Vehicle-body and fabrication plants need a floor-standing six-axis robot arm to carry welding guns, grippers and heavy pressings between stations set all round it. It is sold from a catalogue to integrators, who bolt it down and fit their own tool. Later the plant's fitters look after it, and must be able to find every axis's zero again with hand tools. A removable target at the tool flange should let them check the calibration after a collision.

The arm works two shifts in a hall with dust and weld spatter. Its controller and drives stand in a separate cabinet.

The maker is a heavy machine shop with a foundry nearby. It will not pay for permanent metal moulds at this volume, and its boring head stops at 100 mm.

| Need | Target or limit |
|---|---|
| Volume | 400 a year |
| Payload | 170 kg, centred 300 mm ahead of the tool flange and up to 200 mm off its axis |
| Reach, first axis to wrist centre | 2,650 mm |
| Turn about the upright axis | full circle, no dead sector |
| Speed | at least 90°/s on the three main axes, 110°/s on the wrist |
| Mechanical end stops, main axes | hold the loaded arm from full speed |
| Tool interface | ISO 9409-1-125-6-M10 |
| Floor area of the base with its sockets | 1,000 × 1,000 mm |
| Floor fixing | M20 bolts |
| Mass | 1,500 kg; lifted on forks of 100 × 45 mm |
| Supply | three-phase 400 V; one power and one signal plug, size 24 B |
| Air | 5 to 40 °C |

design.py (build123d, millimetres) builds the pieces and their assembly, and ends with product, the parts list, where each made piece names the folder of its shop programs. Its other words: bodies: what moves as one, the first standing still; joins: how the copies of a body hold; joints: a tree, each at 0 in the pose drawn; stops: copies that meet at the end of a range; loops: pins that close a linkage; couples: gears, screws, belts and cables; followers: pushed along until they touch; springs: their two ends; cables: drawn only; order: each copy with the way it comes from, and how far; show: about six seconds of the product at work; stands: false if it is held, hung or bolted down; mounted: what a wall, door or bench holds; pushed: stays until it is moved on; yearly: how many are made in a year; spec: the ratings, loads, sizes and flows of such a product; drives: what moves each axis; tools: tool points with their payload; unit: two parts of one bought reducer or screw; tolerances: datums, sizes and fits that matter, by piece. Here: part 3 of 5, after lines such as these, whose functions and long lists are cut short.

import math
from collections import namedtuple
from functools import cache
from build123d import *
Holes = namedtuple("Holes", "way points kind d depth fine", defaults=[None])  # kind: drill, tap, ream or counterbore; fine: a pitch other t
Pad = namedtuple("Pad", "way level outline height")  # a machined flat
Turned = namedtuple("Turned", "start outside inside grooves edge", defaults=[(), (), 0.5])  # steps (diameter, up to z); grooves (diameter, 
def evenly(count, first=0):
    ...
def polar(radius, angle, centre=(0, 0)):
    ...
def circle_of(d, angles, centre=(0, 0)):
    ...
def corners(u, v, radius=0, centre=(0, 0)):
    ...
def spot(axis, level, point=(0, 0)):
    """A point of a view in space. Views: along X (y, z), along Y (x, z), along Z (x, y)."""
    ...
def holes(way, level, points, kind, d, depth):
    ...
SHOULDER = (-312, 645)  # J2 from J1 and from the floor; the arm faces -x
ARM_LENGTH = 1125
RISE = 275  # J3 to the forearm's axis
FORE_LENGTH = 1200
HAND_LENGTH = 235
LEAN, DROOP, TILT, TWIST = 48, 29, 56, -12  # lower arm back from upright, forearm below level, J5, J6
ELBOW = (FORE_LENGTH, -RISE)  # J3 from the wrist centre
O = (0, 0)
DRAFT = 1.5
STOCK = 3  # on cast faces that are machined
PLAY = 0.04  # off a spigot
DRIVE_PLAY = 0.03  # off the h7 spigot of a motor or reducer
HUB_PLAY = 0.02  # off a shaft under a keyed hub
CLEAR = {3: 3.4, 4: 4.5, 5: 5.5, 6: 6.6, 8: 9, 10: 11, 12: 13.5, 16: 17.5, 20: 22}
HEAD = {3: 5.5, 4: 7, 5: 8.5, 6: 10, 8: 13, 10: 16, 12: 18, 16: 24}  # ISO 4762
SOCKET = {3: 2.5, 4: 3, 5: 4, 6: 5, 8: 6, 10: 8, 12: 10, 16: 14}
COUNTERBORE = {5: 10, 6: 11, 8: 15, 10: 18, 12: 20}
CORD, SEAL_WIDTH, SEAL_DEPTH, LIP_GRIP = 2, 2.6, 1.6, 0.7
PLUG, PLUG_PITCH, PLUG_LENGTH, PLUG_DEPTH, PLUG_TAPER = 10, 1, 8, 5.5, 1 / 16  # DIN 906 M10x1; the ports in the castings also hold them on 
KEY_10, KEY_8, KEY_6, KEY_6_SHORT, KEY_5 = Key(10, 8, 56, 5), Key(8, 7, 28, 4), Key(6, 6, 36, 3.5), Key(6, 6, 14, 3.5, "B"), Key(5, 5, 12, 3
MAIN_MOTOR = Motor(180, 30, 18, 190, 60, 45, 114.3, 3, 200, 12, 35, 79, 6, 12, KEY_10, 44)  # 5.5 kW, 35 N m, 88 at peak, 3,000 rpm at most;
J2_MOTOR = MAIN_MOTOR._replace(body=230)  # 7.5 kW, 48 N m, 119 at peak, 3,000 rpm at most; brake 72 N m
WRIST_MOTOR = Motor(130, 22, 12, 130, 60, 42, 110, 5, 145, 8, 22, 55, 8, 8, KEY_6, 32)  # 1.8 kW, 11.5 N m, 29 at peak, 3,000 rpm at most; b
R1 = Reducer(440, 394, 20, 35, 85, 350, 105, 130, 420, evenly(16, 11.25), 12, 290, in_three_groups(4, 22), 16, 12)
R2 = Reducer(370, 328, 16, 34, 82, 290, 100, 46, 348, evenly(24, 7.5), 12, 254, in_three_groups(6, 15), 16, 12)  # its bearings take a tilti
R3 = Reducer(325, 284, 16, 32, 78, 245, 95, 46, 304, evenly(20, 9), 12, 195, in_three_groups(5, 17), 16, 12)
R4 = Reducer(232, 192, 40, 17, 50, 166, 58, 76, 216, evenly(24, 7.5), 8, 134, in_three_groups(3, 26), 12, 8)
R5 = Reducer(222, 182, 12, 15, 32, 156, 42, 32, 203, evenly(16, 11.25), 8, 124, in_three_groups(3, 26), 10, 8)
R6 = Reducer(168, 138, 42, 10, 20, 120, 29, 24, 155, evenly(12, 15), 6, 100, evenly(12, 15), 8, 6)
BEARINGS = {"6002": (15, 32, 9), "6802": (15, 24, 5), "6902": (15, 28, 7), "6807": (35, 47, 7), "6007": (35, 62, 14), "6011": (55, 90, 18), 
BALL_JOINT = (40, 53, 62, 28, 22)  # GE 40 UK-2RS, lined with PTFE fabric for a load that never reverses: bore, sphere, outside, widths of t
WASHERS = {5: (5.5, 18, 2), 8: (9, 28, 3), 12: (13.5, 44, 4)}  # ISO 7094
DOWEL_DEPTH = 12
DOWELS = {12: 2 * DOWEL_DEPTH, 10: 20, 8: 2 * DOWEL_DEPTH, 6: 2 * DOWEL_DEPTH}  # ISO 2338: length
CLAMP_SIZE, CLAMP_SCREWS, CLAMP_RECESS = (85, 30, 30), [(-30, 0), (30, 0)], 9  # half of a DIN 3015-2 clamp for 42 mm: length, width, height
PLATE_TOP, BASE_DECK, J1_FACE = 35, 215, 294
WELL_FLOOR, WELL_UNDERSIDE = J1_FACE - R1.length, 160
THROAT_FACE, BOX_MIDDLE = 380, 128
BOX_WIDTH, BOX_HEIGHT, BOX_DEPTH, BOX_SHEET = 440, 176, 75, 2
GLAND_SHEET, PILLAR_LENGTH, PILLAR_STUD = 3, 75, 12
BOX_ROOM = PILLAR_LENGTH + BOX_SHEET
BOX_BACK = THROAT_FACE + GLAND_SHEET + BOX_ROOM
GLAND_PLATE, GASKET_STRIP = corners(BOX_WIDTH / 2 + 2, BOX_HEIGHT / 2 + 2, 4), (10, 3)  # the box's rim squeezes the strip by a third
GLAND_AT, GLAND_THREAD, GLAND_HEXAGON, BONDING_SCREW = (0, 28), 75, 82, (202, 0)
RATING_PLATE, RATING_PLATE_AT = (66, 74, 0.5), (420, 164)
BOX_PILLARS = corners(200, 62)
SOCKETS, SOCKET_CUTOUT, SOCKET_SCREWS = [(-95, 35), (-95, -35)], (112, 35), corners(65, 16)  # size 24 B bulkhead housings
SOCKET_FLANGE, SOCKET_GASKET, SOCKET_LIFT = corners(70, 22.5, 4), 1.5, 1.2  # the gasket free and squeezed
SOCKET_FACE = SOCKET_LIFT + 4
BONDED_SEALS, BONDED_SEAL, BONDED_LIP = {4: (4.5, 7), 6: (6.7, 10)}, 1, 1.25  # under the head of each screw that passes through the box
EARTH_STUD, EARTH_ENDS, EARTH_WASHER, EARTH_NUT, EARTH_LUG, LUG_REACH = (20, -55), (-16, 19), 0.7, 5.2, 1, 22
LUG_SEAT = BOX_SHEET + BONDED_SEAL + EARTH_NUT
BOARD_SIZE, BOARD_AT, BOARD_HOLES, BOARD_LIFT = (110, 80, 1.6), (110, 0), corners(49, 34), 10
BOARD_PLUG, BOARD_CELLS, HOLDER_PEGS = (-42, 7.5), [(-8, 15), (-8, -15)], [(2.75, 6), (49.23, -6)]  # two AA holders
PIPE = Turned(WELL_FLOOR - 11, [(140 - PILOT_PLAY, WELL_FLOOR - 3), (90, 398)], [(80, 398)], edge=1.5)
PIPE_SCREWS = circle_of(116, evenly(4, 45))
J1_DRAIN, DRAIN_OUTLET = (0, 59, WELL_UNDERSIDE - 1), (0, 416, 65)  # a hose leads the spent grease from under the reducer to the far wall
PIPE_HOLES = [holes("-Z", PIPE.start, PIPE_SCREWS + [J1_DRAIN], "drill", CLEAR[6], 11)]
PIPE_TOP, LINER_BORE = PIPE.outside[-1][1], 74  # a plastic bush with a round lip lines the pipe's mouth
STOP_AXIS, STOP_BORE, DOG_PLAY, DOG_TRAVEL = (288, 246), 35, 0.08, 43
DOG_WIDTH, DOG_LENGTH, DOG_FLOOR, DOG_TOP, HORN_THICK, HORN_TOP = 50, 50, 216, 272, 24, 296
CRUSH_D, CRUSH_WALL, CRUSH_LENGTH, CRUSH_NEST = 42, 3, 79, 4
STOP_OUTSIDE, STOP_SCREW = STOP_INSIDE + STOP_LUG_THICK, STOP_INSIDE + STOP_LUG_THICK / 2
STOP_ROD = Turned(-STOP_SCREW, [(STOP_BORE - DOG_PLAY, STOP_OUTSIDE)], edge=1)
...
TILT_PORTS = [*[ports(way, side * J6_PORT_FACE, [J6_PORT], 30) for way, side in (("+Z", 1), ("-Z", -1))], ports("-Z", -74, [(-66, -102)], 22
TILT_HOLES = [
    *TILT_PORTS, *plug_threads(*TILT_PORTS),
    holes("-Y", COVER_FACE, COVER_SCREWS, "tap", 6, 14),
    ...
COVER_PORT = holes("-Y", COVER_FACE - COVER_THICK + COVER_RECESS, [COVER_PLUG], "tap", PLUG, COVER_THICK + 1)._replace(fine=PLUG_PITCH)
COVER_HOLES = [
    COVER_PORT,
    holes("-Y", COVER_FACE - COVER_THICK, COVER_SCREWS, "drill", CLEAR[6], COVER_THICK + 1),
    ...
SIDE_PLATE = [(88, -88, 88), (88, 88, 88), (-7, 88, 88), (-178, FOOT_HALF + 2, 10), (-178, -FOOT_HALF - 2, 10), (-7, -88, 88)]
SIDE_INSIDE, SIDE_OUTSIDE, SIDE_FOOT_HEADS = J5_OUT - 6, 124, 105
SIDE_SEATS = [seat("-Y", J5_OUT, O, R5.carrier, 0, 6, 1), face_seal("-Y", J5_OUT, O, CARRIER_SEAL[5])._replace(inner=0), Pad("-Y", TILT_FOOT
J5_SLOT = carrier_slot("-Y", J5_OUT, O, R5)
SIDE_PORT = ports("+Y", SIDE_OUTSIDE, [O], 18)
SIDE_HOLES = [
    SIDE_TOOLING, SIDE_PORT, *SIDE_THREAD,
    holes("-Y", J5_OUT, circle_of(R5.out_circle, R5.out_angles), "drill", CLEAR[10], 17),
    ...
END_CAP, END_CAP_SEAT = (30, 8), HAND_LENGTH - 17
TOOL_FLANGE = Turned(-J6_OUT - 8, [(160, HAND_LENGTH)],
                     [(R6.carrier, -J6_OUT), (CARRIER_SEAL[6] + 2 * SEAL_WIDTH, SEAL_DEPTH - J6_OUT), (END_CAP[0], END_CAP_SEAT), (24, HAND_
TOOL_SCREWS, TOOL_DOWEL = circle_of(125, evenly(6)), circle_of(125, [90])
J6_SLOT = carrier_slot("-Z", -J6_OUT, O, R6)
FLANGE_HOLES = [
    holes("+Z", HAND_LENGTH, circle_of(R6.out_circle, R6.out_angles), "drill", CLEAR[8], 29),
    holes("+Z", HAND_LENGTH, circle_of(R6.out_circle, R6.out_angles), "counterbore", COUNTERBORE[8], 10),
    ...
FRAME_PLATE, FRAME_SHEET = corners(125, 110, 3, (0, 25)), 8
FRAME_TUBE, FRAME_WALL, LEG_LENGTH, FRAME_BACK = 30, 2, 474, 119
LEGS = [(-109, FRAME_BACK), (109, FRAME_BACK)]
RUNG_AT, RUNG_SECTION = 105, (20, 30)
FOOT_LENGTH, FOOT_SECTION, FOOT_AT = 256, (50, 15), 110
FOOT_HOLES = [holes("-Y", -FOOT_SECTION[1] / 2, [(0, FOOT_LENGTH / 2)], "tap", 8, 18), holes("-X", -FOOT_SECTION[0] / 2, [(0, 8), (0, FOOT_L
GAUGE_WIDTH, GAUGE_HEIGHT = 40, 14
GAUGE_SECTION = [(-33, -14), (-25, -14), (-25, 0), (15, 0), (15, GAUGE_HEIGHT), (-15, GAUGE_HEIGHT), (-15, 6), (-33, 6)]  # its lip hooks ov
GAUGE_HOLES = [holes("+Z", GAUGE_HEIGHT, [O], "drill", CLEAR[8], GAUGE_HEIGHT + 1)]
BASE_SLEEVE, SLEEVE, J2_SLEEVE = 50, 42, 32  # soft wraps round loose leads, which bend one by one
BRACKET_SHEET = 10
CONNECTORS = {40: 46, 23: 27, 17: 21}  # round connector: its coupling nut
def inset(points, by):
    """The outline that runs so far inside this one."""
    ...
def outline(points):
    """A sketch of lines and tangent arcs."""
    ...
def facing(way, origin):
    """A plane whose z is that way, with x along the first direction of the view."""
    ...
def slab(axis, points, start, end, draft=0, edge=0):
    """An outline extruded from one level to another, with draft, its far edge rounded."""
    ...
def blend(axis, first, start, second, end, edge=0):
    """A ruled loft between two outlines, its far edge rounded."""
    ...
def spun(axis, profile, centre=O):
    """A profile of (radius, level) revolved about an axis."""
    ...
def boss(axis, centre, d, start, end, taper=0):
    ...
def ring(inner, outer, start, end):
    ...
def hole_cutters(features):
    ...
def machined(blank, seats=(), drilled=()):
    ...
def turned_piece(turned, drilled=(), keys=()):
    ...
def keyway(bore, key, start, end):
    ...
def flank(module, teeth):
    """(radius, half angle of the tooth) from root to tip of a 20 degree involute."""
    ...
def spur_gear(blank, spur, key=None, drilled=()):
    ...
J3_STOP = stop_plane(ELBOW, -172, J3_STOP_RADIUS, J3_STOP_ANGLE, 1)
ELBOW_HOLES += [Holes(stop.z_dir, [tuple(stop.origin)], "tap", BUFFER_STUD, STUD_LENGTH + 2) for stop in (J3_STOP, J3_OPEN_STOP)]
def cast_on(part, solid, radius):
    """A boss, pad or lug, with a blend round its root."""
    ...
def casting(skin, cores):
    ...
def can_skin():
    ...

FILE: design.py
@cache
def can_cores():
    with BuildPart() as room:
        add(spun("Z", CAN_ROOM))
        for side in (-1, 1):
            add(boss("Y", O, 100, side * 150, side * CAN_THROAT, 6), mode=Mode.SUBTRACT)
        for at in JACK_SCREWS:
            add(boss("Z", at, 64, CAN_BACK, JACK_BOSS, 14), mode=Mode.SUBTRACT)
    return [room.part]


def make_balancer_can():
    return machined(casting(can_skin(), can_cores()), CAN_SEATS, CAN_HOLES)


@cache
def elbow_skin():
    with BuildPart() as part:
        add(slab("X", CASE_OUTLINE, CASE_SHOULDER, CASE_BACK - 4))
        add(blend("X", CASE_OUTLINE, CASE_SHOULDER, CASE_NOSE, ROOT_FACE + 4))
        add(slab("X", MOTOR_PLATE, CASE_BACK - 4, CASE_BACK + STOCK, 3))
        add(boss("X", O, 232, ROOT_FACE + 8, ROOT_FACE - STOCK))
        for at in CASE_BOSSES:
            add(boss("X", at, 26, ROOT_FACE + 10, CASE_BOSS_FACE, 2))
        add(slab("Y", ELBOW_WEB, J3_FACE + 4, ELBOW_WEB_BACK - 8))
        add(slab("Y", ELBOW_RIB, ELBOW_WEB_BACK - 8, J3_MOTOR_FACE - 14, DRAFT))
        add(slab("Y", ELBOW_POCKET, J3_MOTOR_FACE, J3_FACE + 22, DRAFT), mode=Mode.SUBTRACT)
        add(spun("Y", ELBOW_DRUM, ELBOW))
        cast_on(part, J3_STOP * slab("Y", [(-32, 0), (60, 0), (60, -85), (-32, -75, 8)], -24, 28), 6)
        add(J3_STOP * slab("X", corners(6, 21, 5, (6, -38)), -33, -22, 5), mode=Mode.SUBTRACT)
        add(Pos(spot("Y", 0, ELBOW)) * blend("Y", OPEN_LUG_FOOT, J3_FACE - STOCK, OPEN_LUG_HEEL, ELBOW_WEB_BACK))
        add(Pos(spot("Y", 0, ELBOW)) * blend("Y", OPEN_LUG_ROOT, J3_FACE - STOCK, OPEN_LUG_TIP, OPEN_STOP_Y - BUFFER_D / 2))
        for reach, top, bottom in ELBOW_HAUNCHES:
            add(slab("Z", [(945, -118), (962, -118), (reach, J3_FACE + 4), (reach, J3_FACE + 8), (945, J3_FACE + 8)], top, bottom))
        for side in (-1, 1):
            add(slab("Z", corners(40, 18, 8, (906, side * 110)), CASE_TOP - 8, CASE_TOP, 10))
        cast_on(part, slab("Z", corners(36, 55, 8, (906, 0)), CASE_TOP - 8, CASE_TOP + 2, 10), 3)
        cast_on(part, slab("Y", corners(36, 11, 8, CASE_PAD), -130, CASE_PAD_FACE, 10, 2), 3)
    return part.part


@cache
def elbow_cores():
    with BuildPart() as gear_room:
        add(slab("X", CASE_ROOM, CASE_SHOULDER + 4, CASE_BACK - 22))
        add(slab("X", CASE_RIB, CASE_SHOULDER, CASE_BACK), mode=Mode.SUBTRACT)
        add(spun("X", [(0, ROOT_FACE - 30), (41, ROOT_FACE - 30), (41, 856), (88, 856), (100, CASE_SHOULDER + 6), (66, CASE_SHOULDER + 6), (66, CASE_BACK + 30), (0, CASE_BACK + 30)]))
        for at in MOTOR_AT.values():
            add(boss("X", at, WRIST_MOTOR.spigot, CASE_SHOULDER - 2, CASE_BACK + 30))
    return [gear_room.part, spun("Y", ELBOW_DRUM_ROOM, ELBOW)]


def make_elbow_housing():
    return machined(casting(elbow_skin(), elbow_cores()), ELBOW_SEATS, ELBOW_HOLES)


@cache
def forearm_skin():
    with BuildPart() as part:
        add(spun("Z", FOREARM_OUTSIDE))
        for z in FOREARM_PADS:
            cast_on(part, slab("Y", corners(38, 17, 12, (0, z)), 45, FOREARM_PAD_TOP, 5, 2), 6)
        cast_on(part, slab("X", corners(BADGE_SIZE[1], BADGE_SIZE[0], 5, (0, BADGE_AT)), -58, -65, 10), 2)
        cast_on(part, slab("X", corners(24, 23, 5, (0, 356)), -108, -ZERO_PAD, 5), 2)
    return part.part


def forearm_cores():
    return [spun("Z", FOREARM_ROOM)]


def make_forearm():
    return machined(casting(forearm_skin(), forearm_cores()), FOREARM_SEATS, FOREARM_HOLES)


@cache
def wrist_skin():
    with BuildPart() as part:
        add(spun("X", NECK))
        add(spun("Y", KNUCKLE))
        cast_on(part, slab("Z", corners(24, 15, 5, (NECK_MARK[0], 0)), 48, NECK_MARK[1], 5), 3)
        cast_on(part, boss("Y", J5_ZERO, 24, -44, J5_ZERO_FACE, 2), 2)
    return part.part


def wrist_cores():
    return [spun("X", NECK_ROOM), spun("Y", KNUCKLE_ROOM)]


def make_wrist_body():
    return machined(casting(wrist_skin(), wrist_cores()), WRIST_SEATS, WRIST_HOLES)


@cache
def tilt_skin():
    with BuildPart() as part:
        add(slab("Y", TILT_CHEEK, COVER_FACE - STOCK, TILT_INSIDE, edge=6))
        add(slab("X", TILT_BLOCK, J6_FACE - STOCK, TILT_BLOCK_BACK, edge=3))
        add(spun("X", TILT_CONE))
        add(boss("Z", J6_PORT, 20, -J6_PORT_FACE, J6_PORT_FACE))
        add(spun("Y", [(0, -72), (38, -72), (38, -60), (30, -48), (30, 30, 18), (0, 30)], (-LAY, 0)))
        cast_on(part, slab("Y", TILT_LUG, -92, -112, DRAFT, 3), 3)
        add(slab("Z", [(-95, -70), (-134, -70), (-134, -40)], -62, 62))
        add(spun("Y", [(0, TILT_INSIDE - 2), (67, TILT_INSIDE - 2), (63, TILT_BOSS, 3), (0, TILT_BOSS)]))
    return part.part


@cache
def tilt_cores():
    with BuildPart() as room:
        add(slab("Y", GEAR_ROOM, COVER_FACE - 30, CARTRIDGE_FACE - STOCK, edge=4))
        add(boss("Y", O, TILT_SEAL[1] - 2 * STOCK, -100, TILT_BOSS + 25))
        add(boss("Y", (-LAY, 0), 39, -100, -8))
        add(spun("X", TILT_ROOM))
    return [room.part]


def make_tilt_housing():
    return machined(casting(tilt_skin(), tilt_cores()), TILT_SEATS, TILT_HOLES)


@cache
def side_plate_skin():
    with BuildPart() as part:
        add(slab("Y", SIDE_PLATE, SIDE_INSIDE, SIDE_OUTSIDE, 3, 6))
        add(slab("Z", [(-105, SIDE_OUTSIDE + 1), (-185, SIDE_OUTSIDE - 13), (-185, SIDE_OUTSIDE + 1)], -90, 90), mode=Mode.SUBTRACT)
        add(blend("Y", corners(41, FOOT_HALF, 8, (-135, 0)), SIDE_INSIDE, corners(23, FOOT_HALF - 1, 8, (-152, 0)), TILT_FOOT - STOCK))
    return part.part


def make_side_plate():
    return machined(side_plate_skin(), [*SIDE_SEATS, J5_SLOT], SIDE_HOLES)


# ---------------------------------------------------------------- milled pieces
def make_motor_plate():
    return machined(slab("X", MOTOR_PLATE, CASE_BACK, WRIST_MOTOR_FACE), [*PLATE_SEATS, PLATE_SLOT], PLATE_HOLES)


def make_wrist_cover():
    with BuildPart() as part:
        add(slab("Y", COVER_OUTLINE, COVER_FACE, COVER_FACE - COVER_THICK))
        chamfer(part.faces().sort_by(Axis.Y)[0].edges(), 1.5)
        add(hole_cutters(COVER_HOLES), mode=Mode.SUBTRACT)
    return part.part


def make_balancer_lid():
    with BuildPart() as part:
        add(ring(GUIDE_BORE, LID_D, CAN_MOUTH, CAN_FRONT))
        add(ring(GUIDE_BORE, CAN_SPIGOT - 0.1, SPRING_SEAT, CAN_MOUTH))
        faces = part.faces().filter_by(Plane.XY).sort_by(Axis.Z)
        chamfer(faces[0].edges() + faces[-1].edges(), 1)
    return machined(part.part, LID_NESTS, LID_HOLES)


def make_rod_eye():
    return machined(slab("Y", EYE_OUTLINE, -EYE_WIDTH / 2, EYE_WIDTH / 2), EYE_SEATS + EYE_GROOVES, EYE_HOLES)


def zero_holes(which, foot):
    return [holes("-X", -ZERO_TOP, ZERO_SCREWS[which], "drill", CLEAR[5], ZERO_TOP - foot + 1), holes("-X", -ZERO_TOP, ZERO_SCREWS[which], "counterbore", COUNTERBORE[5], ZERO_TOP - foot - 7)]


def zero_tick(which):
    return Pad("-X", 0.5 - ZERO_TOP, corners(0.5, 8, 0.5, (0, ZERO_TICK[which])), 0.5)


def make_fixed_zero_block():
    return machined(slab("X", ZERO_OUTLINE["fixed"], -ZERO_PAD, -ZERO_TOP), [zero_tick("fixed")], zero_holes("fixed", ZERO_PAD))


def make_moving_zero_block():
    return machined(slab("X", ZERO_OUTLINE["moving"], -ZERO_FLAT, -ZERO_TOP), [zero_tick("moving")], zero_holes("moving", ZERO_FLAT))


def make_stop_dog():
    with BuildPart() as part:
        add(slab("Z", corners(DOG_WIDTH / 2, DOG_LENGTH / 2, 0, (STOP_AXIS[0], 0)), DOG_FLOOR + 0.1, DOG_TOP))
        add(slab("Z", corners(DOG_WIDTH / 2, HORN_THICK / 2, 0, (STOP_AXIS[0], 0)), DOG_TOP, HORN_TOP))
    return machined(part.part, DOG_SEATS)


def make_gauge_block():
    return machined(slab("X", GAUGE_SECTION, -GAUGE_WIDTH / 2, GAUGE_WIDTH / 2), drilled=GAUGE_HOLES)


# ---------------------------------------------------------------- turned pieces and gears
def make_cable_pipe():
    return turned_piece(PIPE, PIPE_HOLES)


def make_stop_rod():
    return turned_piece(STOP_ROD, STOP_ROD_HOLES)


def make_rod_guide():
    return turned_piece(ROD_GUIDE, GUIDE_HOLES + GUIDE_GREASE)


def make_rod_bush():
    return turned_piece(ROD_BUSH)


def make_balancer_rod():
    return turned_piece(ROD)


def make_spring_plate():
    return turned_piece(SPRING_PLATE)


def make_trunnion_pin():
    return turned_piece(TRUNNION, TRUNNION_HOLES)

def make_rod_pin():
    return turned_piece(PIN, PIN_HOLES + PIN_GREASE)


ADAPTER_FLAT = Pad("-X", -ZERO_FLAT, corners(36, 45, 10, (0, 268)), 4)


def make_collar():
    return machined(turned_piece(ADAPTER), [ADAPTER_FLAT, J4_SLOT], ADAPTER_HOLES)


def make_neck_sleeve():
    return turned_piece(NECK_SLEEVE)


def make_cartridge():
    return turned_piece(CARTRIDGE, CARTRIDGE_HOLES)


def make_cross_shaft():
    return turned_piece(CROSS_SHAFT, CROSS_HOLES, [(KEY_5, z) for z in CROSS_KEYS])


def make_mitre_shim():
    return turned_piece(MITRE_SHIM)


def make_bearing_spacer():
    return turned_piece(BEARING_SPACER)


def make_tool_flange():
    return machined(turned_piece(TOOL_FLANGE), [J6_SLOT], FLANGE_HOLES)


def wrist_shaft(axis, drilled=(), lands=()):
    with BuildPart() as part:
        add(turned_piece(SHAFTS[axis], drilled, [FRONT_KEY[axis], WHEEL_KEY[axis]]))
        for land, start, end in (SEAL_LAND[axis], *lands):
            add(ring(land, land + 2, start, end), mode=Mode.SUBTRACT)
    return part.part


def make_j4_shaft():
    return wrist_shaft(4)


def make_j5_shaft():
    return wrist_shaft(5, lands=[NECK_SEAL_LAND])


def make_j6_shaft():
    return wrist_shaft(6, J6_SHAFT_HOLES)


def make_j1_wheel():
    return spur_gear(J1_WHEEL, J1_WHEEL_TEETH, drilled=J1_WHEEL_HOLES)


def make_j1_pinion():
    return spur_gear(J1_PINION, J1_PINION_TEETH, MAIN_MOTOR.key)


def make_j4_wheel():
    return spur_gear(WHEEL_BLANK[4], WHEEL_SPUR[4], WHEEL_KEY[4][0])


def make_j5_wheel():
    return spur_gear(WHEEL_BLANK[5], WHEEL_SPUR[5], WHEEL_KEY[5][0])


def make_j6_wheel():
    return spur_gear(WHEEL_BLANK[6], WHEEL_SPUR[6], WHEEL_KEY[6][0])


def make_j4_pinion():
    return spur_gear(PINION_BLANK[4], PINION_SPUR[4], WRIST_MOTOR.key)


def make_j5_pinion():
    return spur_gear(PINION_BLANK[5], PINION_SPUR[5], WRIST_MOTOR.key)


def make_j6_pinion():
    return spur_gear(PINION_BLANK[6], PINION_SPUR[6], WRIST_MOTOR.key)


def make_side_gear():
    return spur_gear(SIDE_GEAR, SIDE_SPUR, KEY_5)


def coil(name):
    wire, outside = SPRINGS[name][:2]
    with BuildPart() as part:
        with BuildSketch():
            Circle(outside / 2)
            Circle(outside / 2 - wire, mode=Mode.SUBTRACT)
        extrude(amount=SPRING_FITTED)
    return part.part


def make_outer_spring():
    return coil("Outer spring")


def make_inner_spring():
    return coil("Inner spring")


# ---------------------------------------------------------------- sheet, tube and board
def flat_piece(points, thickness, bores):
    """A plate with round holes: (diameter, centres)."""
    with BuildPart() as part:
        with BuildSketch():
            add(outline(points))
            for d, centres in bores:
                with Locations(*[centre[:2] for centre in centres]):
                    Circle(d / 2, mode=Mode.SUBTRACT)
        extrude(amount=thickness, dir=(0, 0, 1))
    return part.part


CLAMP_PLATE = [(-30, 20, 12), (-30, -20, 10), (-46, -32, 6), (-46, -84, 6), (46, -84, 6), (46, -32, 6), (30, -20, 10), (30, 20, 12)]
CLAMP_PLATE_TAPS = [(u, -CLAMP_OFFSET) for u, _ in CLAMP_SCREWS]
CASE_PLATE = [(872, 96, 6), (940, 96, 6), (940, 150, 10), (884, 230, 6), (834, 230, 6), (834, 138, 6)]
CASE_PLATE_TAPS = [(CASE_CLAMP[0], CASE_CLAMP[1] + u) for u, _ in CLAMP_SCREWS]
MARK_PLATE, MARK_SHEET, MARK_SCREWS = corners(21, 12, 3), 3, [(-13, 0), (13, 0)]
# The bracket in the elbow's cup is bent back over its foot, so that its clamp aims the harness outward
CUP_SHEET, CUP_WIDTH, CUP_CORNER, CUP_MARGIN = 8, 92, 6, 16  # the margin lies beyond the screws at either end
CUP_BEND_AT, CUP_BEND_RADIUS, CUP_SLANT = -32, 10, 45
CUP_HEEL = CUP_BEND_RADIUS + CUP_SHEET
CUP_SEAT = Pos(0, CUP_BEND_AT, CUP_HEEL) * Rot(CUP_SLANT, 0, 0) * Pos(0, CUP_MARGIN, CUP_HEEL)
CUP_FOOT_HOLES = holes("+Z", CUP_SHEET, CLAMP_PLATE_SCREWS, "drill", CLEAR[8], CUP_SHEET + 1)
CUP_SEAT_TAPS = Holes(Plane(CUP_SEAT).z_dir, [(CUP_SEAT * Pos(at)).position for at in CLAMP_SCREWS], "tap", 10, CUP_SHEET + 3)


def make_clamp_plate():
    return flat_piece(CLAMP_PLATE, BRACKET_SHEET, [(CLEAR[8], CLAMP_PLATE_SCREWS), (10, CLAMP_PLATE_TAPS)])


def make_case_plate():
    return flat_piece(CASE_PLATE, BRACKET_SHEET, [(CLEAR[8], CASE_PLATE_SCREWS), (10, CASE_PLATE_TAPS)])


def make_cup_bracket():
    heel, knee = [(CUP_BEND_AT - r / math.tan(math.radians(CUP_SLANT / 2)), CUP_HEEL - r, r) for r in (CUP_HEEL, CUP_BEND_RADIUS)]
    end = [polar(2 * CUP_MARGIN, CUP_SLANT, polar(r, 90 + CUP_SLANT, (CUP_BEND_AT, CUP_HEEL))) for r in (CUP_HEEL, CUP_BEND_RADIUS)]
    with BuildPart() as part:
        add(slab("X", [(CUP_MARGIN, 0), heel, *end, knee, (CUP_MARGIN, CUP_SHEET)], -CUP_WIDTH / 2, CUP_WIDTH / 2))
        fillet(part.edges().filter_by(lambda edge: math.isclose(edge.length, CUP_SHEET)), CUP_CORNER)
        add(hole_cutters([CUP_FOOT_HOLES]), mode=Mode.SUBTRACT)
        with BuildSketch(Plane(CUP_SEAT)):
            with Locations(*CLAMP_SCREWS):
                Circle(CUP_SEAT_TAPS.d / 2)
        extrude(amount=-CUP_SHEET, mode=Mode.SUBTRACT)
    return part.part


def make_zero_plate():
    return flat_piece(MARK_PLATE, MARK_SHEET, [(CLEAR[4], MARK_SCREWS)])


def make_balancer_cap():
    return flat_piece(corners(CAP_D / 2, CAP_D / 2, CAP_D / 2), CAP_SHEET, [(CLEAR[6], CAP_SCREWS)])


def make_frame_plate():
    return flat_piece(FRAME_PLATE, FRAME_SHEET, [(CLEAR[10], TOOL_SCREWS), (10, TOOL_DOWEL)])


def make_battery_board():
    return flat_piece(corners(BOARD_SIZE[0] / 2, BOARD_SIZE[1] / 2), BOARD_SIZE[2], [(3.2, BOARD_HOLES), (2.64, [(x + u, y + v) for x, y in BOARD_CELLS for u, v in HOLDER_PEGS])])


GLAND_BORES = [(CLEAR[6], BOX_PILLARS + [BONDING_SCREW]), (GLAND_THREAD + 0.5, [GLAND_AT])]


def make_gland_plate():
    return flat_piece(GLAND_PLATE, GLAND_SHEET, GLAND_BORES)


def make_connector_box():
    """A tray: its back panel lies on z = 0, and its four sides are bent up."""
    # Its corner seams are caulked after coating; they are drawn open
    t, bend = BOX_SHEET, 2 * BOX_SHEET
    half_u, half_v = BOX_WIDTH / 2, BOX_HEIGHT / 2
    with BuildPart() as part:
        for axis, half, across in (("Y", half_u, half_v), ("X", half_v, half_u)):
            section = [(-half, BOX_DEPTH), (-half, 0, bend), (half, 0, bend), (half, BOX_DEPTH), (half - t, BOX_DEPTH), (half - t, t, t), (t - half, t, t), (t - half, BOX_DEPTH)]
            add(slab(axis, section, bend - across, across - bend))
        with BuildSketch():
            with Locations(*SOCKETS):
                Rectangle(*SOCKET_CUTOUT)
            for d, centres in BOX_BORES:
                with Locations(*[centre[:2] for centre in centres]):
                    Circle(d / 2)
        extrude(amount=t, mode=Mode.SUBTRACT)
    return part.part


BOARD_POSTS = [(BOARD_AT[0] + u, BOARD_AT[1] + v) for u, v, _ in BOARD_HOLES]
SOCKET_HOLES = [(x + u, y + v) for x, y in SOCKETS for u, v, _ in SOCKET_SCREWS]
BOX_BORES = [(CLEAR[6], BOX_PILLARS + [EARTH_STUD]), (CLEAR[4], SOCKET_HOLES), (4.2, BOARD_POSTS)]
RUNG_LENGTH = LEGS[1][0] - LEGS[0][0] - FRAME_TUBE


def box_tube(width, height, length):
    with BuildPart() as part:
        with BuildSketch():
            RectangleRounded(width, height, 2 * FRAME_WALL)
            RectangleRounded(width - 2 * FRAME_WALL, height - 2 * FRAME_WALL, FRAME_WALL, mode=Mode.SUBTRACT)
        extrude(amount=length)
    return part.part


def make_crush_tube():
    with BuildPart() as part:
        with BuildSketch():
            Circle(CRUSH_D / 2)
            Circle(CRUSH_D / 2 - CRUSH_WALL, mode=Mode.SUBTRACT)
        extrude(amount=CRUSH_LENGTH)
    return part.part


def make_frame_leg():
    return box_tube(FRAME_TUBE, FRAME_TUBE, LEG_LENGTH)


def make_frame_rung():
    return box_tube(*RUNG_SECTION, RUNG_LENGTH)


def make_frame_foot():
    return machined(slab("Z", corners(FOOT_SECTION[0] / 2, FOOT_SECTION[1] / 2), 0, FOOT_LENGTH), drilled=FOOT_HOLES)


# ---------------------------------------------------------------- where the links lie
def place(way, level, centre=O):
    return facing(way, spot(way, level, centre)).location


FLIP = Rot(180, 0, 0)
ARM = Pos(spot("Y", 0, SHOULDER)) * Rot(0, LEAN, 0)
FORE = ARM * Pos(0, 0, ARM_LENGTH) * Rot(0, -LEAN - DROOP, 0) * Pos(-FORE_LENGTH, 0, RISE)
SHAFT = FORE * place("+X", 0)
HAND = FORE * Rot(0, -TILT, 0)
FLANGE = HAND * place("-X", 0) * Rot(0, 0, TWIST)
FRAME = FLANGE * Pos(0, 0, HAND_LENGTH)
CAN = Pos(spot("Y", BALANCER_Y, PIVOT)) * Rot(0, math.degrees(math.atan2(PIN_PLACE[0] - PIVOT[0], PIN_PLACE[1] - PIVOT[1])), 0)
EYE = CAN * Pos(0, 0, PIN_REACH)
BOX = place("-X", BOX_BACK, (0, BOX_MIDDLE))
FOOT_LEVEL = FRAME_SHEET + LEG_LENGTH


# ---------------------------------------------------------------- bought parts
@cache
def socket_screw(d, length):
    head = HEAD[d] / 2
    with BuildPart() as part:
        add(spun("Z", [(0, -length), (d / 2 - 0.5, -length), (d / 2, 0.5 - length), (d / 2, 0), (head, 0), (head, 0.9 * d), (0.88 * head, d), (0, d)]))
        with BuildSketch(Plane.XY.offset(d)):
            RegularPolygon(SOCKET[d] / 2, 6, major_radius=False)
        extrude(amount=-0.55 * d, mode=Mode.SUBTRACT)
    return part.part


def hexagon(across, height, bore, depth):
    with BuildPart() as part:
        with BuildSketch():
            RegularPolygon(across / 2, 6, major_radius=False)
        extrude(amount=height)
        add(boss("Z", O, bore, height - depth, height), mode=Mode.SUBTRACT)
    return part.part


def make_jack_screw():
    with BuildPart() as part:
        with BuildSketch():
            RegularPolygon(12, 6, major_radius=False)
        extrude(amount=10)
        add(boss("Z", O, 16, -JACK_LENGTH, 0))
    return part.part


def make_box_pillar():
    with BuildPart() as part:
        add(hexagon(10, PILLAR_LENGTH, 6, 14))
        add(boss("Z", O, 6, -PILLAR_STUD, 0))
    return part.part


def make_gland():
    with BuildPart() as part:
        add(hexagon(GLAND_HEXAGON, 30, BASE_SLEEVE, 30))
        add(spun("Z", [(BASE_SLEEVE / 2, -12), (GLAND_THREAD / 2, -12), (GLAND_THREAD / 2, 42, 5), (BASE_SLEEVE / 2, 42)]))
    return part.part


def make_box_gasket():
    width, thick = GASKET_STRIP
    with BuildPart() as part:
        add(slab("Z", GLAND_PLATE, 0, thick))
        add(slab("Z", inset(GLAND_PLATE, width), 0, thick), mode=Mode.SUBTRACT)
    return part.part


def make_grease_plug():
    """Its tapered thread wedges in the mouth of the port, at z = 0."""
    head = PLUG_LENGTH - PLUG_DEPTH
    with BuildPart() as part:
        add(spun("Z", [(0, -PLUG_DEPTH), *[((PLUG + PLUG_TAPER * z) / 2, z) for z in (-PLUG_DEPTH, head)], (0, head)]))
        with BuildSketch(Plane.XY.offset(head)):
            RegularPolygon(2.5, 6, major_radius=False)
        extrude(amount=-4, mode=Mode.SUBTRACT)
    return part.part


def grease_fitting(nose):
    """A hexagon with its thread below, and this profile above."""
    with BuildPart() as part:
        add(hexagon(12, 4, 3, 4))
        add(spun("Z", [(1.5, -7), (PLUG / 2, -7), (PLUG / 2, 2), *nose, (1.5, nose[-1][1])]))
    return part.part


def make_grease_nipple():
    return grease_fitting([(2.4, 7), (3.25, 9, 1.5), (2, 11)])


def make_hose_tail():
    return grease_fitting([(3.5, 4), (3.5, 14), (4.2, 14), (3.2, 20)])


def make_drain_union():
    """Its hose tail reaches through the wall, and a cap closes it outside."""
    with BuildPart() as part:
        add(grease_fitting([(PLUG / 2, 6)]))
        add(ring(3, 8, -26, -7))
        add(spun("Z", [(0, 6), (6.5, 6), (6.5, 14, 2), (0, 14)]))
    return part.part


def make_pipe_liner():
    bore, outside = PIPE.inside[0][0] / 2, PIPE.outside[-1][0] / 2
    return spun("Z", [(LINER_BORE / 2, -20, 2), (bore, -20, 0.5), (bore, 0), (outside, 0), (outside, 7, 2), (LINER_BORE / 2, 7, 6)])


def make_rating_plate():
    width, height, thick = RATING_PLATE
    return slab("Z", corners(width / 2, height / 2, 2), 0, thick)


def make_earth_lug():
    with BuildPart() as part:
        add(flat_piece([(-5.5, -5.5, 5.5), (14, -5.5, 3), (14, 5.5, 3), (-5.5, 5.5, 5.5)], EARTH_LUG, [(6.5, [O])]))
        add(boss("X", (0, 2.8), 6, 12, LUG_REACH))
    return part.part


def dowel(d):
    return turned_piece(Turned(0, [(d, DOWELS[d])], edge=d / 10))


def washer(size):
    bore, outside, thick = WASHERS[size]
    return ring(bore, outside, 0, thick)


def open_ring(inside, outside, thick, lug=0):
    with BuildPart() as part:
        add(ring(inside, outside, 0, thick))
        add(slab("Z", [(0, 0), (-outside, -outside / 5), (-outside, outside / 5)], 0, thick), mode=Mode.SUBTRACT)
        if lug:
            with BuildSketch():
                with Locations(*circle_of(inside + lug + 0.1, (163, 197))):
                    Circle(lug / 2)
                    Circle(lug / 5, mode=Mode.SUBTRACT)
            extrude(amount=thick)
    return part.part


def parallel_key(key):
    """It lies along z, with its underside on x = 0."""
    with BuildPart() as part:
        with BuildSketch(Plane.YZ):
            if key.form == "A":
                SlotOverall(key.length, key.width, rotation=90)
            else:
                Rectangle(key.width, key.length)
        extrude(amount=key.height)
    return part.part


def o_ring(bore, cord=CORD):
    with BuildPart() as part:
        Torus(bore / 2 + cord / 2, cord / 2)
    return part.part


def race_diameter(code):
    bore, outside, _ = BEARINGS[code]
    return bore + 0.32 * (outside - bore)


def inner_ring(code):
    bore, _, width = BEARINGS[code]
    return turned_piece(Turned(0, [(race_diameter(code), width)], [(bore, width)], edge=0.4))


def outer_ring(code):
    bore, outside, width = BEARINGS[code]
    race, shield = race_diameter(code) / 2 + 0.03, outside / 2 - (outside - bore) / 8
    return spun("Z", [(race, 0.3), (shield, 0.3), (shield, 0), (outside / 2, 0, 0.5), (outside / 2, width, 0.5), (shield, width), (shield, width - 0.3), (race, width - 0.3)])


def lip_seal(bore, outside, width):
    """Its open side lies on z = 0; the lip is drawn free, and the shaft spreads it."""
    wall = min(width, (outside - bore) / 2) / 4
    return spun("Z", [(bore / 2 - min(LIP_GRIP, wall / 2), wall), (bore / 2 + wall, wall), (bore / 2 + 1.5 * wall, width - wall), (outside / 2 - wall, width - wall), (outside / 2 - wall, 0), (outside / 2, 0), (outside / 2, width),
                      (bore / 2 + wall / 2, width)])


def make_end_cap():
    d, width = END_CAP
    return spun("Z", [(0, 0), (d / 2, 0), (d / 2, width), (d / 2 - 2, width), (d / 2 - 2, 2), (0, 2)])


def make_joint_ball():
    bore, sphere, outside, width, _ = BALL_JOINT
    with BuildPart() as part:
        Sphere(sphere / 2 - 0.03)
        add(ring(bore, outside, -width / 2, width / 2), mode=Mode.INTERSECT)
    return part.part


def make_joint_ring():
    bore, sphere, outside, _, width = BALL_JOINT
    with BuildPart() as part:
        add(turned_piece(Turned(-width / 2, [(outside, width / 2)], [(bore, width / 2)])))
        Sphere(sphere / 2, mode=Mode.SUBTRACT)
    return part.part


def bearing_band(r):
    """Where a reducer's pair of main bearings lies."""
    return 4 - r.pilot_length, r.barrel - 6


def reducer_case(r):
    """z = 0 is the face that bears on the housing; the output lies toward +z."""
    low, high = bearing_band(r)
    with BuildPart() as part:
        add(spun("Z", [(r.carrier / 2, -r.pilot_length), (r.pilot / 2 - 1, -r.pilot_length), ((r.pilot - DRIVE_PLAY) / 2, 1 - r.pilot_length), ((r.pilot - DRIVE_PLAY) / 2, 0), (r.d / 2, 0), (r.d / 2, r.flange),
                       (r.pilot / 2, r.flange), (r.pilot / 2, r.barrel - 1), (r.pilot / 2 - 1, r.barrel), (r.carrier / 2, r.barrel), (r.carrier / 2, high), (r.carrier / 2 + 4, high), (r.carrier / 2 + 4, low), (r.carrier / 2, low)]))
        add(hole_cutters([holes("+Z", r.flange, circle_of(r.case_circle, r.case_angles), "counterbore", CLEAR[r.case_screw], r.flange)]), mode=Mode.SUBTRACT)
    return part.part


def reducer_carrier(r):
    low, high = bearing_band(r)
    outer = (r.carrier - DRIVE_PLAY) / 2
    with BuildPart() as part:
        add(spun("Z", [(r.bore / 2, -r.pilot_length), (outer, -r.pilot_length), (outer, low + 0.03), (outer + 4, low + 0.03), (outer + 4, high - 0.03), (outer, high - 0.03),
                       (outer, r.length - 1), (outer - 1, r.length), (r.bore / 2, r.length), (r.bore / 2, 12), (r.bore / 2 + 4, 12), (r.bore / 2 + 4, 0), (r.bore / 2, 0)]))
        add(hole_cutters([holes("+Z", r.length, circle_of(r.out_circle, r.out_angles), "counterbore", r.out_screw, 2 * r.out_screw),
                          holes("+Z", r.length, circle_of(r.out_circle, [0]), "counterbore", r.dowel, DOWEL_DEPTH)]), mode=Mode.SUBTRACT)
    return part.part


def reducer_input(r, start, nose, end, bore=0, **features):
    """The input shaft, which runs in the reducer's own bearings."""
    journal = r.bore - 0.06
    return turned_piece(Turned(start, [*nose, (journal, 0.03), (journal + 8, 11.97), (journal, end)], [(bore, end)] if bore else (), edge=0.3), **features)


J1_INPUT_FACE = J1_FACE - J1_WHEEL.start
J5_INPUT_END, J6_INPUT_END = LARGE_MITRE[3] + 0.5 - J5_FACE, LAY + SMALL_MITRE[3] + 0.5 + J6_FACE
J5_INPUT_KEY, J6_INPUT_KEY = J5_INPUT_END + 8, J6_INPUT_END + 5.5


def make_j1_input():
    return reducer_input(R1, J1_INPUT_FACE - 8, [(J1_WHEEL_BORE - PLAY, J1_INPUT_FACE), (144, -22)], 80, 94, drilled=[holes("-Z", J1_INPUT_FACE, J1_WHEEL_SCREWS, "counterbore", 8, 16)])


def make_j4_input():
    with BuildPart() as part:
        add(reducer_input(R4, -R4.pilot_length, [], 30, SHAFT_D[4]))
        add(keyway(SHAFT_D[4], KEY_8, -R4.pilot_length, 30), mode=Mode.SUBTRACT)
    return part.part


def make_j5_input():
    return reducer_input(R5, J5_INPUT_END, [(LARGE_MITRE[5] - HUB_PLAY, LARGE_MITRE[4] - J5_FACE)], 36, drilled=[holes("-Z", J5_INPUT_END, [O], "counterbore", 8, 20)], keys=[(KEY_6_SHORT, J5_INPUT_KEY)])


def make_j6_input():
    return reducer_input(R6, J6_INPUT_END, [(SMALL_MITRE[5] - HUB_PLAY, LAY + SMALL_MITRE[4] + J6_FACE)], 24, drilled=[holes("-Z", J6_INPUT_END, [O], "counterbore", 5, 14)], keys=[(KEY_5, J6_INPUT_KEY)])


INPUT_GEAR_END = 190


def make_input_gear():
    """The sun pinion of the J2 and J3 reducers, bored and keyed for the motor's shaft."""
    m = MAIN_MOTOR
    with BuildPart() as part:
        add(turned_piece(Turned(m.shoulder, [(56, 90), (R2.bore - 1, INPUT_GEAR_END)], [(m.shaft, m.shaft_length + 1), (CLEAR[12], INPUT_GEAR_END)])))
        add(keyway(m.shaft, m.key, m.shoulder, m.shaft_length + 1), mode=Mode.SUBTRACT)
    return part.part


def octagon(half, cut):
    return [(*polar(math.hypot(half, half - cut), quarter + side * math.degrees(math.atan2(half - cut, half))), 5) for quarter in evenly(4) for side in (-1, 1)]


def motor_section(m):
    """Square, with its corners cut back for the flange screws."""
    return octagon(m.square / 2, m.square - (m.circle - HEAD[m.screw] - 3) / math.sqrt(2))


def motor_flutes(m, start, end):
    """A channel behind each flange screw, and two grooves along each side."""
    with BuildPart() as part:
        with BuildSketch(Plane.XY.offset(start)):
            with PolarLocations(m.circle / 2, 4, 45):
                Circle(HEAD[m.screw] / 2 + 5)
            with PolarLocations(m.square / 2, 4):
                with GridLocations(0, 0.4 * m.square, 1, 2):
                    Circle(2)
        extrude(amount=end - start)
    return part.part

def motor_stator(m):
    """z = 0 is the flange's face; the shaft points to +z."""
    with BuildPart() as part:
        add(slab("Z", octagon(m.square / 2, m.corner / 2), -m.flange, 0))
        add(slab("Z", motor_section(m), -m.body, -m.flange))
        add(motor_flutes(m, -m.body, -m.flange), mode=Mode.SUBTRACT)
        add(boss("Z", O, m.spigot - DRIVE_PLAY, 0, m.spigot_length))
        add(turned_piece(Turned(-m.body - 1, [(m.shaft + 8, 20 - m.body), (m.square / 2, -30), (m.shaft + 8, m.spigot_length + 1)])), mode=Mode.SUBTRACT)
        add(hole_cutters([holes("+Z", 0, circle_of(m.circle, evenly(4, 45)), "counterbore", CLEAR[m.screw], m.flange)]), mode=Mode.SUBTRACT)
    return part.part


def motor_rotor(m):
    journal = m.shaft + 8 - 0.06
    rotor = Turned(-m.body - m.brake - 20, [(9.94, 1 - m.body - m.brake), (journal, 20.05 - m.body), (m.square / 2 - 1, -30.05), (journal, m.shoulder), (m.shaft - HUB_PLAY, m.shaft_length)])
    return turned_piece(rotor, [holes("+Z", m.shaft_length, [O], "counterbore", m.end_screw, 2.5 * m.end_screw)], [(m.key, m.key_at)])


def power_socket(m):
    return Plane((m.square / 2, m.square / 8, -m.body - m.brake / 2), x_dir=(0, 0, 1), z_dir=(1, 0, 0))


def encoder_socket(m):
    return Plane((m.square / 2 - 8, -m.square / 10, -m.body - m.brake - m.encoder / 2), x_dir=(0, 0, 1), z_dir=(1, 0, 0))


def motor_brake(m, connector):
    with BuildPart() as part:
        add(slab("Z", inset(motor_section(m), 2), -m.body, -m.body - 2))
        add(slab("Z", motor_section(m), -m.body - 2, -m.body - m.brake, edge=3))
        add(motor_flutes(m, -m.body - m.brake, -m.body), mode=Mode.SUBTRACT)
        add(power_socket(m) * boss("Z", O, connector, -4, 12))
        add(boss("Z", O, m.shaft + 8, -m.body - m.brake, -m.body), mode=Mode.SUBTRACT)
    return part.part


def motor_encoder(m):
    with BuildPart() as part:
        add(slab("Z", inset(motor_section(m), 8), -m.body - m.brake, -m.body - m.brake - m.encoder, edge=1.5))
        add(encoder_socket(m) * boss("Z", O, 17, -4, 12))
        with Locations(Plane.YX.offset(m.body + m.brake + m.encoder)):
            with PolarLocations(m.square / 2 - 16, 4, 45):
                add(socket_screw(4, 8))
        add(boss("Z", O, 10, -m.body - m.brake - 22, -m.body - m.brake), mode=Mode.SUBTRACT)
    return part.part


def plug_outlet(size):
    return Vector(1.3 * size, 0, 14 + CONNECTORS[size] / 2)


def angled_plug(size):
    """A keyed round plug with its coupling nut; the cable leaves toward +x."""
    nut, outlet = CONNECTORS[size], plug_outlet(size)
    with BuildPart() as part:
        add(spun("Z", [(size / 2, 2), (nut / 2, 2), (nut / 2, 14), (nut / 2 - 2, 14), (nut / 2 - 2, 14 + nut, 3), (0, 14 + nut), (0, 12), (size / 2, 12)]))
        add(boss("X", (0, outlet.Z), nut - 8, 0, outlet.X))
    return part.part


def mitre_gear(module, teeth, face, front, back, bore, recess, key, hand):
    """A spiral mitre gear with its apex at the origin and a tooth on +x. Its mean spiral angle is nil (Zerol), so its thrust never reverses; hand: 1 right, -1 left."""
    pitch, slant = module * teeth / 2, math.sqrt(2)
    small, depth = 1 - face / (pitch * slant), 1.25 * module / slant
    hub = bore / 2 + 7
    side = [(r * math.sin(math.radians(a)), pitch * slant - r * math.cos(math.radians(a))) for r, a in flank(module, teeth * slant)]
    with BuildPart() as tooth:
        for size, bow in ((0.995, 0), ((1 + small) / 2, hand * MITRE_BOW), (small + 0.005, 0)):
            with BuildSketch(Plane((*polar(pitch * size, bow), pitch * size), x_dir=polar(1, bow + 90), z_dir=(*polar(1, bow), 1))):
                with BuildLine():
                    right = [(u * size, v * size) for u, v in side]
                    left = [(-u, v) for u, v in right[::-1]]
                    Spline(*right)
                    Line(right[-1], left[0])
                    Spline(*left)
                    Polyline(left[-1], (0, right[0][1] + 1), right[0])
                make_face()
        loft()
    with BuildPart() as part:
        add(spun("Z", [(bore / 2, front), (recess, front), (recess, (pitch + depth) * small), ((pitch - depth + 0.1) * small, (pitch + depth - 0.1) * small), (pitch - depth + 0.1, pitch + depth - 0.1),
                       (hub, min(2 * pitch - hub, back - 3)), (hub, back - 1), (bore / 2 + 3.6, back - 1), (bore / 2 + 3.6, back), (bore / 2, back)]))
        add([tooth.part.rotate(Axis.Z, angle) for angle in evenly(teeth)])
        add(keyway(bore, key, front, back), mode=Mode.SUBTRACT)
    return part.part


def make_buffer():
    return spun("Z", [(0, -STUD_LENGTH), (BUFFER_STUD / 2, -STUD_LENGTH), (BUFFER_STUD / 2, 0), (BUFFER_D / 2, 0), (BUFFER_D / 2, BUFFER_HEIGHT, 3), (0, BUFFER_HEIGHT)])


def make_clamp_half():
    length, width, height = CLAMP_SIZE
    with BuildPart() as part:
        add(flat_piece(corners(length / 2, width / 2, 6), height, [(CLEAR[10], CLAMP_SCREWS)]))
        add(hole_cutters([holes("-Z", 0, CLAMP_SCREWS, "counterbore", COUNTERBORE[10], CLAMP_RECESS)]), mode=Mode.SUBTRACT)
        add(boss("Y", (0, height), SLEEVE, -width, width), mode=Mode.SUBTRACT)
    return part.part


def make_socket_gasket():
    with BuildPart() as part:
        add(flat_piece(SOCKET_FLANGE, SOCKET_GASKET, [(CLEAR[4], SOCKET_SCREWS)]))
        add(slab("Z", corners(SOCKET_CUTOUT[0] / 2, SOCKET_CUTOUT[1] / 2), 0, SOCKET_GASKET), mode=Mode.SUBTRACT)
    return part.part


def make_socket():
    """A bulkhead housing with its insert; the cabinet's cable plugs in from +z."""
    with BuildPart() as part:
        add(flat_piece(SOCKET_FLANGE, 4, [(CLEAR[4], SOCKET_SCREWS)]))
        add(slab("Z", corners(60, 21, 4), 4, 29))
        add(slab("Z", corners(55, 16.5, 2), 0, -20))
        add(slab("Z", corners(55, 16.5, 2), 16, 29), mode=Mode.SUBTRACT)
        add(slab("Z", corners(4, 3, 0, (46, 14)), 16, 27))
    return part.part


# ---------------------------------------------------------------- where drives and small parts lie
def mesh_turn(towards, wheel_teeth, pinion_teeth):
    """How far a pinion is turned so that it meshes with a wheel that has a tooth on +x."""
    return towards + 180 + (180 + towards * wheel_teeth) / pinion_teeth


def on(frame, way, level, points):
    return [frame * place(way, level, point) for point in points]


def into(frame, feature):
    return [frame * facing(feature.way, point).location for point in feature.points]


REDUCERS = {1: R1, 2: R2, 3: R3, 4: R4, 5: R5, 6: R6}
CASE = {1: place("-Z", J1_FACE), 2: ARM * place("+Y", J2_FACE), 3: FORE * place("-Y", J3_FACE, ELBOW), 4: SHAFT * place("-Z", J4_FACE), 5: FORE * place("+Y", J5_FACE), 6: HAND * place("-X", J6_FACE)}
CARRIER = {1: CASE[1], 2: place("+Y", J2_FACE, SHOULDER), 3: ARM * place("-Y", J3_FACE, ARM_TOP), 4: CASE[4], 5: HAND * place("+Y", J5_FACE), 6: FLANGE * Pos(0, 0, -J6_FACE)}
CASE_BODY = {1: "turret", 2: "arm", 3: "forearm", 4: "forearm", 5: "wrist", 6: "hand"}
CARRIER_BODY = {1: "base", 2: "turret", 3: "arm", 4: "wrist", 5: "hand", 6: "flange"}
MOTORS = {1: MAIN_MOTOR, 2: J2_MOTOR, 3: MAIN_MOTOR, 4: WRIST_MOTOR, 5: WRIST_MOTOR, 6: WRIST_MOTOR}
MOTOR_AXES = {"Main": (1, 3), "J2": (2,), "Wrist": (4, 5, 6)}
MOTOR_BODY = {axis: "turret" if axis < 3 else "forearm" for axis in MOTORS}
MOTOR_SEAT = {1: place("-Z", J1_MOTOR_FACE, J1_MOTOR_AT), 2: place("-Y", J2_MOTOR_FACE, SHOULDER), 3: FORE * place("-Y", J3_MOTOR_FACE, ELBOW),
              **{axis: SHAFT * place("-Z", WRIST_MOTOR_FACE, at) for axis, at in MOTOR_AT.items()}}
MOTOR = {axis: MOTOR_SEAT[axis] * Rot(0, 0, turn) for axis, turn in {1: -90 - J1_MOTOR_ANGLE, 2: 180, 3: 180, 4: 0, 5: 0, 6: 90}.items()}
ROTOR = {**MOTOR_SEAT, 1: MOTOR_SEAT[1] * Rot(0, 0, -mesh_turn(J1_MOTOR_ANGLE, J1_WHEEL_TEETH.teeth, J1_PINION_TEETH.teeth)),
         **{axis: MOTOR_SEAT[axis] * Rot(0, 0, -mesh_turn(angle, WHEEL_TEETH[axis], PINION_TEETH[axis])) for axis, angle in MOTOR_ANGLE.items()}}
PLUG_TURN = {1: 0, 2: -90, 3: 90, 4: 0, 5: 0, 6: 180}
POWER_PLUG = {axis: MOTOR[axis] * power_socket(m).location * Rot(0, 0, PLUG_TURN[axis]) for axis, m in MOTORS.items()}
ENCODER_PLUG = {axis: MOTOR[axis] * encoder_socket(m).location * Rot(0, 0, PLUG_TURN[axis]) for axis, m in MOTORS.items()}
J5_INPUT = CASE[5] * Rot(0, 0, 180 / LARGE_MITRE[1])
J5_MITRE, J6_MITRE = J5_INPUT * Pos(0, 0, -J5_FACE), HAND * place("-X", -LAY)
HOLDER = {"wrist": FORE * place("-Y", 0), "hand": HAND * place("-Y", 0, (-LAY, 0))}
HALF_PITCH = 180 / SMALL_MITRE[1]
LAY_TURN = 180 / SIDE_SPUR.teeth - (HALF_PITCH - TILT)
SPINDLE = {"cross shaft": HOLDER["wrist"] * Rot(0, 0, HALF_PITCH), "lay shaft": HOLDER["hand"] * Rot(0, 0, LAY_TURN)}
J6_MITRE *= Rot(0, 0, HALF_PITCH - LAY_TURN)
J6_INPUT = J6_MITRE * Pos(0, 0, -J6_FACE - LAY)
TRUNNIONS = [place(way, BALANCER_Y, PIVOT) for way in ("-Y", "+Y")]
PIN_AT = ARM * place("-Y", PIN_SEAT, ROD_PIN)
CLAMP_PLATES = [("turret", place("+Z", TONGUE_TOP, FRONT_PLATE) * Rot(0, 0, FRONT_PLATE_TURN)), ("arm", ARM * place("-Y", HUB_FACE))]
CUP_BRACKET = ARM * place("-Y", CUP_BOSS, ARM_TOP)
CASE_PLATES = [FORE * place("-Z", CASE_TOP + BRACKET_SHEET), FORE * place("+Z", CASE_TOP)]
CLAMPS = [(body, at * Pos(0, -CLAMP_OFFSET, BRACKET_SHEET)) for body, at in CLAMP_PLATES] + [("arm", CUP_BRACKET * CUP_SEAT)]
CLAMPS += [("forearm", FORE * place("-Z", CASE_TOP, (CASE_CLAMP[0], side * CASE_CLAMP[1])) * Rot(0, 0, -90 * side)) for side in (-1, 1)]
CLAMPS += [("turret", place("-Y", PEDESTAL_Y[0], DECK_CLAMP) * Rot(0, 0, 90)), ("turret", place("+X", BRANCH_SEAT, BRANCH_CLAMP) * Rot(0, 0, BRANCH_TURN))]
SOCKET_AT = on(BOX, "-Z", -SOCKET_LIFT, SOCKETS)
GAUGE = FRAME * place("-Z", FOOT_LEVEL, (0, FOOT_AT)) * Rot(0, 0, 180)
STOP = place("+Y", 0, STOP_AXIS)
HOSE_TAIL, DRAIN_UNION = facing("-Z", J1_DRAIN).location, facing("+Y", DRAIN_OUTLET).location
BALL_JOINTS = [place(way, side * JOINT_MIDDLE) for way, side in (("-Y", -1), ("+Y", 1))]
EARTH_LUGS = [BOX * place("+Z", LUG_SEAT + n * EARTH_LUG, EARTH_STUD) * Rot(0, 0, 90 * n) for n in (0, 1)]
BONDING_LUG = BOX * place("-Z", BOX_ROOM - EARTH_WASHER, BONDING_SCREW) * Rot(0, 0, 210)
ARM_LUG = into(ARM, ARM_EARTH)[0] * Pos(0, 0, EARTH_WASHER - EARTH_SEAT.depth) * Rot(0, 0, 90)


def of(body, places):
    return [(body, at) for at in places]


def key_on(body, frame, d, key, z):
    return body, frame * Pos(d / 2 - key.sunk, 0, z)


# name: thread, length, and each screw's body and place
SCREWS = {
    **{f"J{axis} case screw": (r.case_screw, length, of(CASE_BODY[axis], on(CASE[axis], "+Z", r.flange, circle_of(r.case_circle, r.case_angles))))
       for (axis, r), length in zip(REDUCERS.items(), (50, 50, 50, 35, 30, 20))},
    **{f"J{axis} carrier screw": (r.out_screw, length, of(CARRIER_BODY[axis], on(CARRIER[axis], "+Z", r.length + grip, circle_of(r.out_circle, r.out_angles))))
       for (axis, r), length, grip in zip(REDUCERS.items(), (55, 50, 50, 35, 25, 30), (WELL_FLOOR - WELL_UNDERSIDE, FLOOR, FLOOR, 20, 11, 18))},
    **{f"J{axis} motor screw": (m.screw, 35 if axis < 4 else 25, of(MOTOR_BODY[axis], on(MOTOR[axis], "-Z", -m.flange, circle_of(m.circle, evenly(4, 45))))) for axis, m in MOTORS.items()},
    "Pipe screw": (6, 16, of("base", on(Location(), "+Z", PIPE.outside[0][1], PIPE_SCREWS))),
    "Stop rod screw": (8, 20, [("base", Pos(STOP_AXIS[0], STOP_SCREW, DOG_TOP))]),
    "J1 wheel screw": (8, 25, of("J1 input", on(Location(), "+Z", J1_WHEEL_WEB, J1_WHEEL_SCREWS))),
    "J1 pinion screw": (12, 25, [("J1 rotor", ROTOR[1] * Pos(0, 0, J1_PINION_TEETH.end + WASHERS[12][2]))]),
    "Draw screw": (12, 130, [(f"J{axis} rotor", ROTOR[axis] * Pos(0, 0, INPUT_GEAR_END)) for axis in (2, 3)]),
    "Lid screw": (10, 30, of("can", on(CAN, "+Z", CAN_FRONT - 11, CAN_SCREWS))),
    "Guide screw": (6, 25, of("can", on(CAN, "+Z", GUIDE_FACE - 7, GUIDE_SCREWS))),
    "Cap screw": (6, 16, of("can", on(CAN, "-Z", CAN_BACK - CAP_SHEET, CAP_SCREWS))),
    "Trunnion screw": (6, 16, [pair for at in TRUNNIONS for pair in of("turret", on(at, "+Z", CHEEK_FACE + 6, TRUNNION_SCREWS))]),
    "Rod pin screw": (6, 16, of("arm", on(PIN_AT, "+Z", 6, PIN_SCREWS))),
    "Root screw": (10, 40, of("forearm", on(SHAFT, "-Z", ROOT_FACE - ROOT_FLANGE - ROOT_WASHER[2], ROOT_SCREWS))),
    "Motor plate screw": (6, 25, of("forearm", on(SHAFT, "+Z", WRIST_MOTOR_FACE - 7, PLATE_SCREWS))),
    "Collar screw": (8, 25, of("wrist", on(SHAFT, "-Z", COLLAR_FRONT, COLLAR_SCREWS))),
    "Cartridge screw": (5, 16, [pair for body, at in HOLDER.items() for pair in of(body, on(at, "+Z", 88, CARTRIDGE_SCREWS))]),
    "Side plate screw": (10, 30, of("hand", on(HAND, "+Y", SIDE_FOOT_HEADS, FOOT_SCREWS))),
    "Cover screw": (6, 16, of("hand", on(HAND, "-Y", COVER_FACE - 4, COVER_SCREWS))),
    "Zero block screw": (5, 16, of("forearm", on(SHAFT, "-X", -ZERO_PAD - 7, ZERO_SCREWS["fixed"])) + of("wrist", on(SHAFT, "-X", -ZERO_FLAT - 7, ZERO_SCREWS["moving"]))),
    "Zero plate screw": (4, 8, of("wrist", on(FORE * Pos(NECK_MARK[0], 0, NECK_MARK[1]), "+Z", MARK_SHEET, MARK_SCREWS))),
    "Frame screw": (10, 20, of("flange", on(FRAME, "+Z", FRAME_SHEET, TOOL_SCREWS))),
    "Gauge screw": (8, 25, [("flange", GAUGE * Pos(0, 0, GAUGE_HEIGHT))]),
    "Bracket screw": (8, 20, [pair for body, at in CLAMP_PLATES for pair in of(body, on(at, "+Z", BRACKET_SHEET, CLAMP_PLATE_SCREWS))] + of("arm", into(CUP_BRACKET, CUP_FOOT_HOLES))
                      + of("forearm", on(FORE, "+Z", CASE_TOP + BRACKET_SHEET, [(x, side * y) for side in (-1, 1) for x, y in CASE_PLATE_SCREWS]))),
    "Clamp screw": (10, 60, [pair for body, at in CLAMPS for pair in of(body, on(at, "+Z", 2 * CLAMP_SIZE[2] - CLAMP_RECESS, CLAMP_SCREWS))]),
    "Box screw": (6, 12, of("base", on(BOX, "-Z", -BONDED_SEAL, BOX_PILLARS))),
    "Socket screw": (4, 14, of("base", on(BOX, "-Z", -SOCKET_FACE - BONDED_SEAL, SOCKET_HOLES))),
    "Bonding screw": (6, 16, [("base", BONDING_LUG * Pos(0, 0, EARTH_LUG))]),
    "Earth screw": (6, 10, [("arm", ARM_LUG * Pos(0, 0, EARTH_LUG))]),
    "Board screw": (3, 6, of("base", on(BOX, "+Z", BOARD_LIFT + BOARD_SIZE[2], BOARD_POSTS))),
}
# every grease room and oil bath has an inlet and an outlet: the body, the holes and each plug's place
PLUGGED = [(body, port, at) for body, frame, features in (
    ("turret", Location(), [J1_PORTS, J2_PORTS]), ("arm", ARM, ARM_PORTS), ("forearm", FORE, [J3_PORTS, CASE_PORTS, SUMP_PORT]), ("forearm", SHAFT, J4_PORTS),
    ("wrist", FORE, KNUCKLE_PORTS), ("hand", HAND, [*TILT_PORTS, SIDE_PORT, COVER_PORT])) for port in features for at in into(frame, port)]
# name: each copy's body and place
FITTED = {
    "Washer M12": [("J1 rotor", ROTOR[1] * Pos(0, 0, J1_PINION_TEETH.end))],
    "Washer M8": [(f"J{axis} rotor", ROTOR[axis] * Pos(0, 0, PINION_FLOOR)) for axis in (4, 5, 6)] + [("J5 input", J5_MITRE * place("-Z", LARGE_MITRE[3]))],
    "Washer M5": [(body, at * end) for body, at in SPINDLE.items() for end in (place("-Z", SMALL_MITRE[3]), place("+Z", SIDE_SPUR.end))]
                 + [("J6 shaft", SHAFT * place("-Z", SMALL_MITRE[3])), ("J6 input", J6_MITRE * place("-Z", SMALL_MITRE[3]))],
    "Key 10x56": [key_on(f"J{axis} rotor", ROTOR[axis], MAIN_MOTOR.shaft, KEY_10, MAIN_MOTOR.key_at) for axis in (1, 2, 3)],
    "Key 6x36": [key_on(f"J{axis} rotor", ROTOR[axis], WRIST_MOTOR.shaft, KEY_6, WRIST_MOTOR.key_at) for axis in (4, 5, 6)],
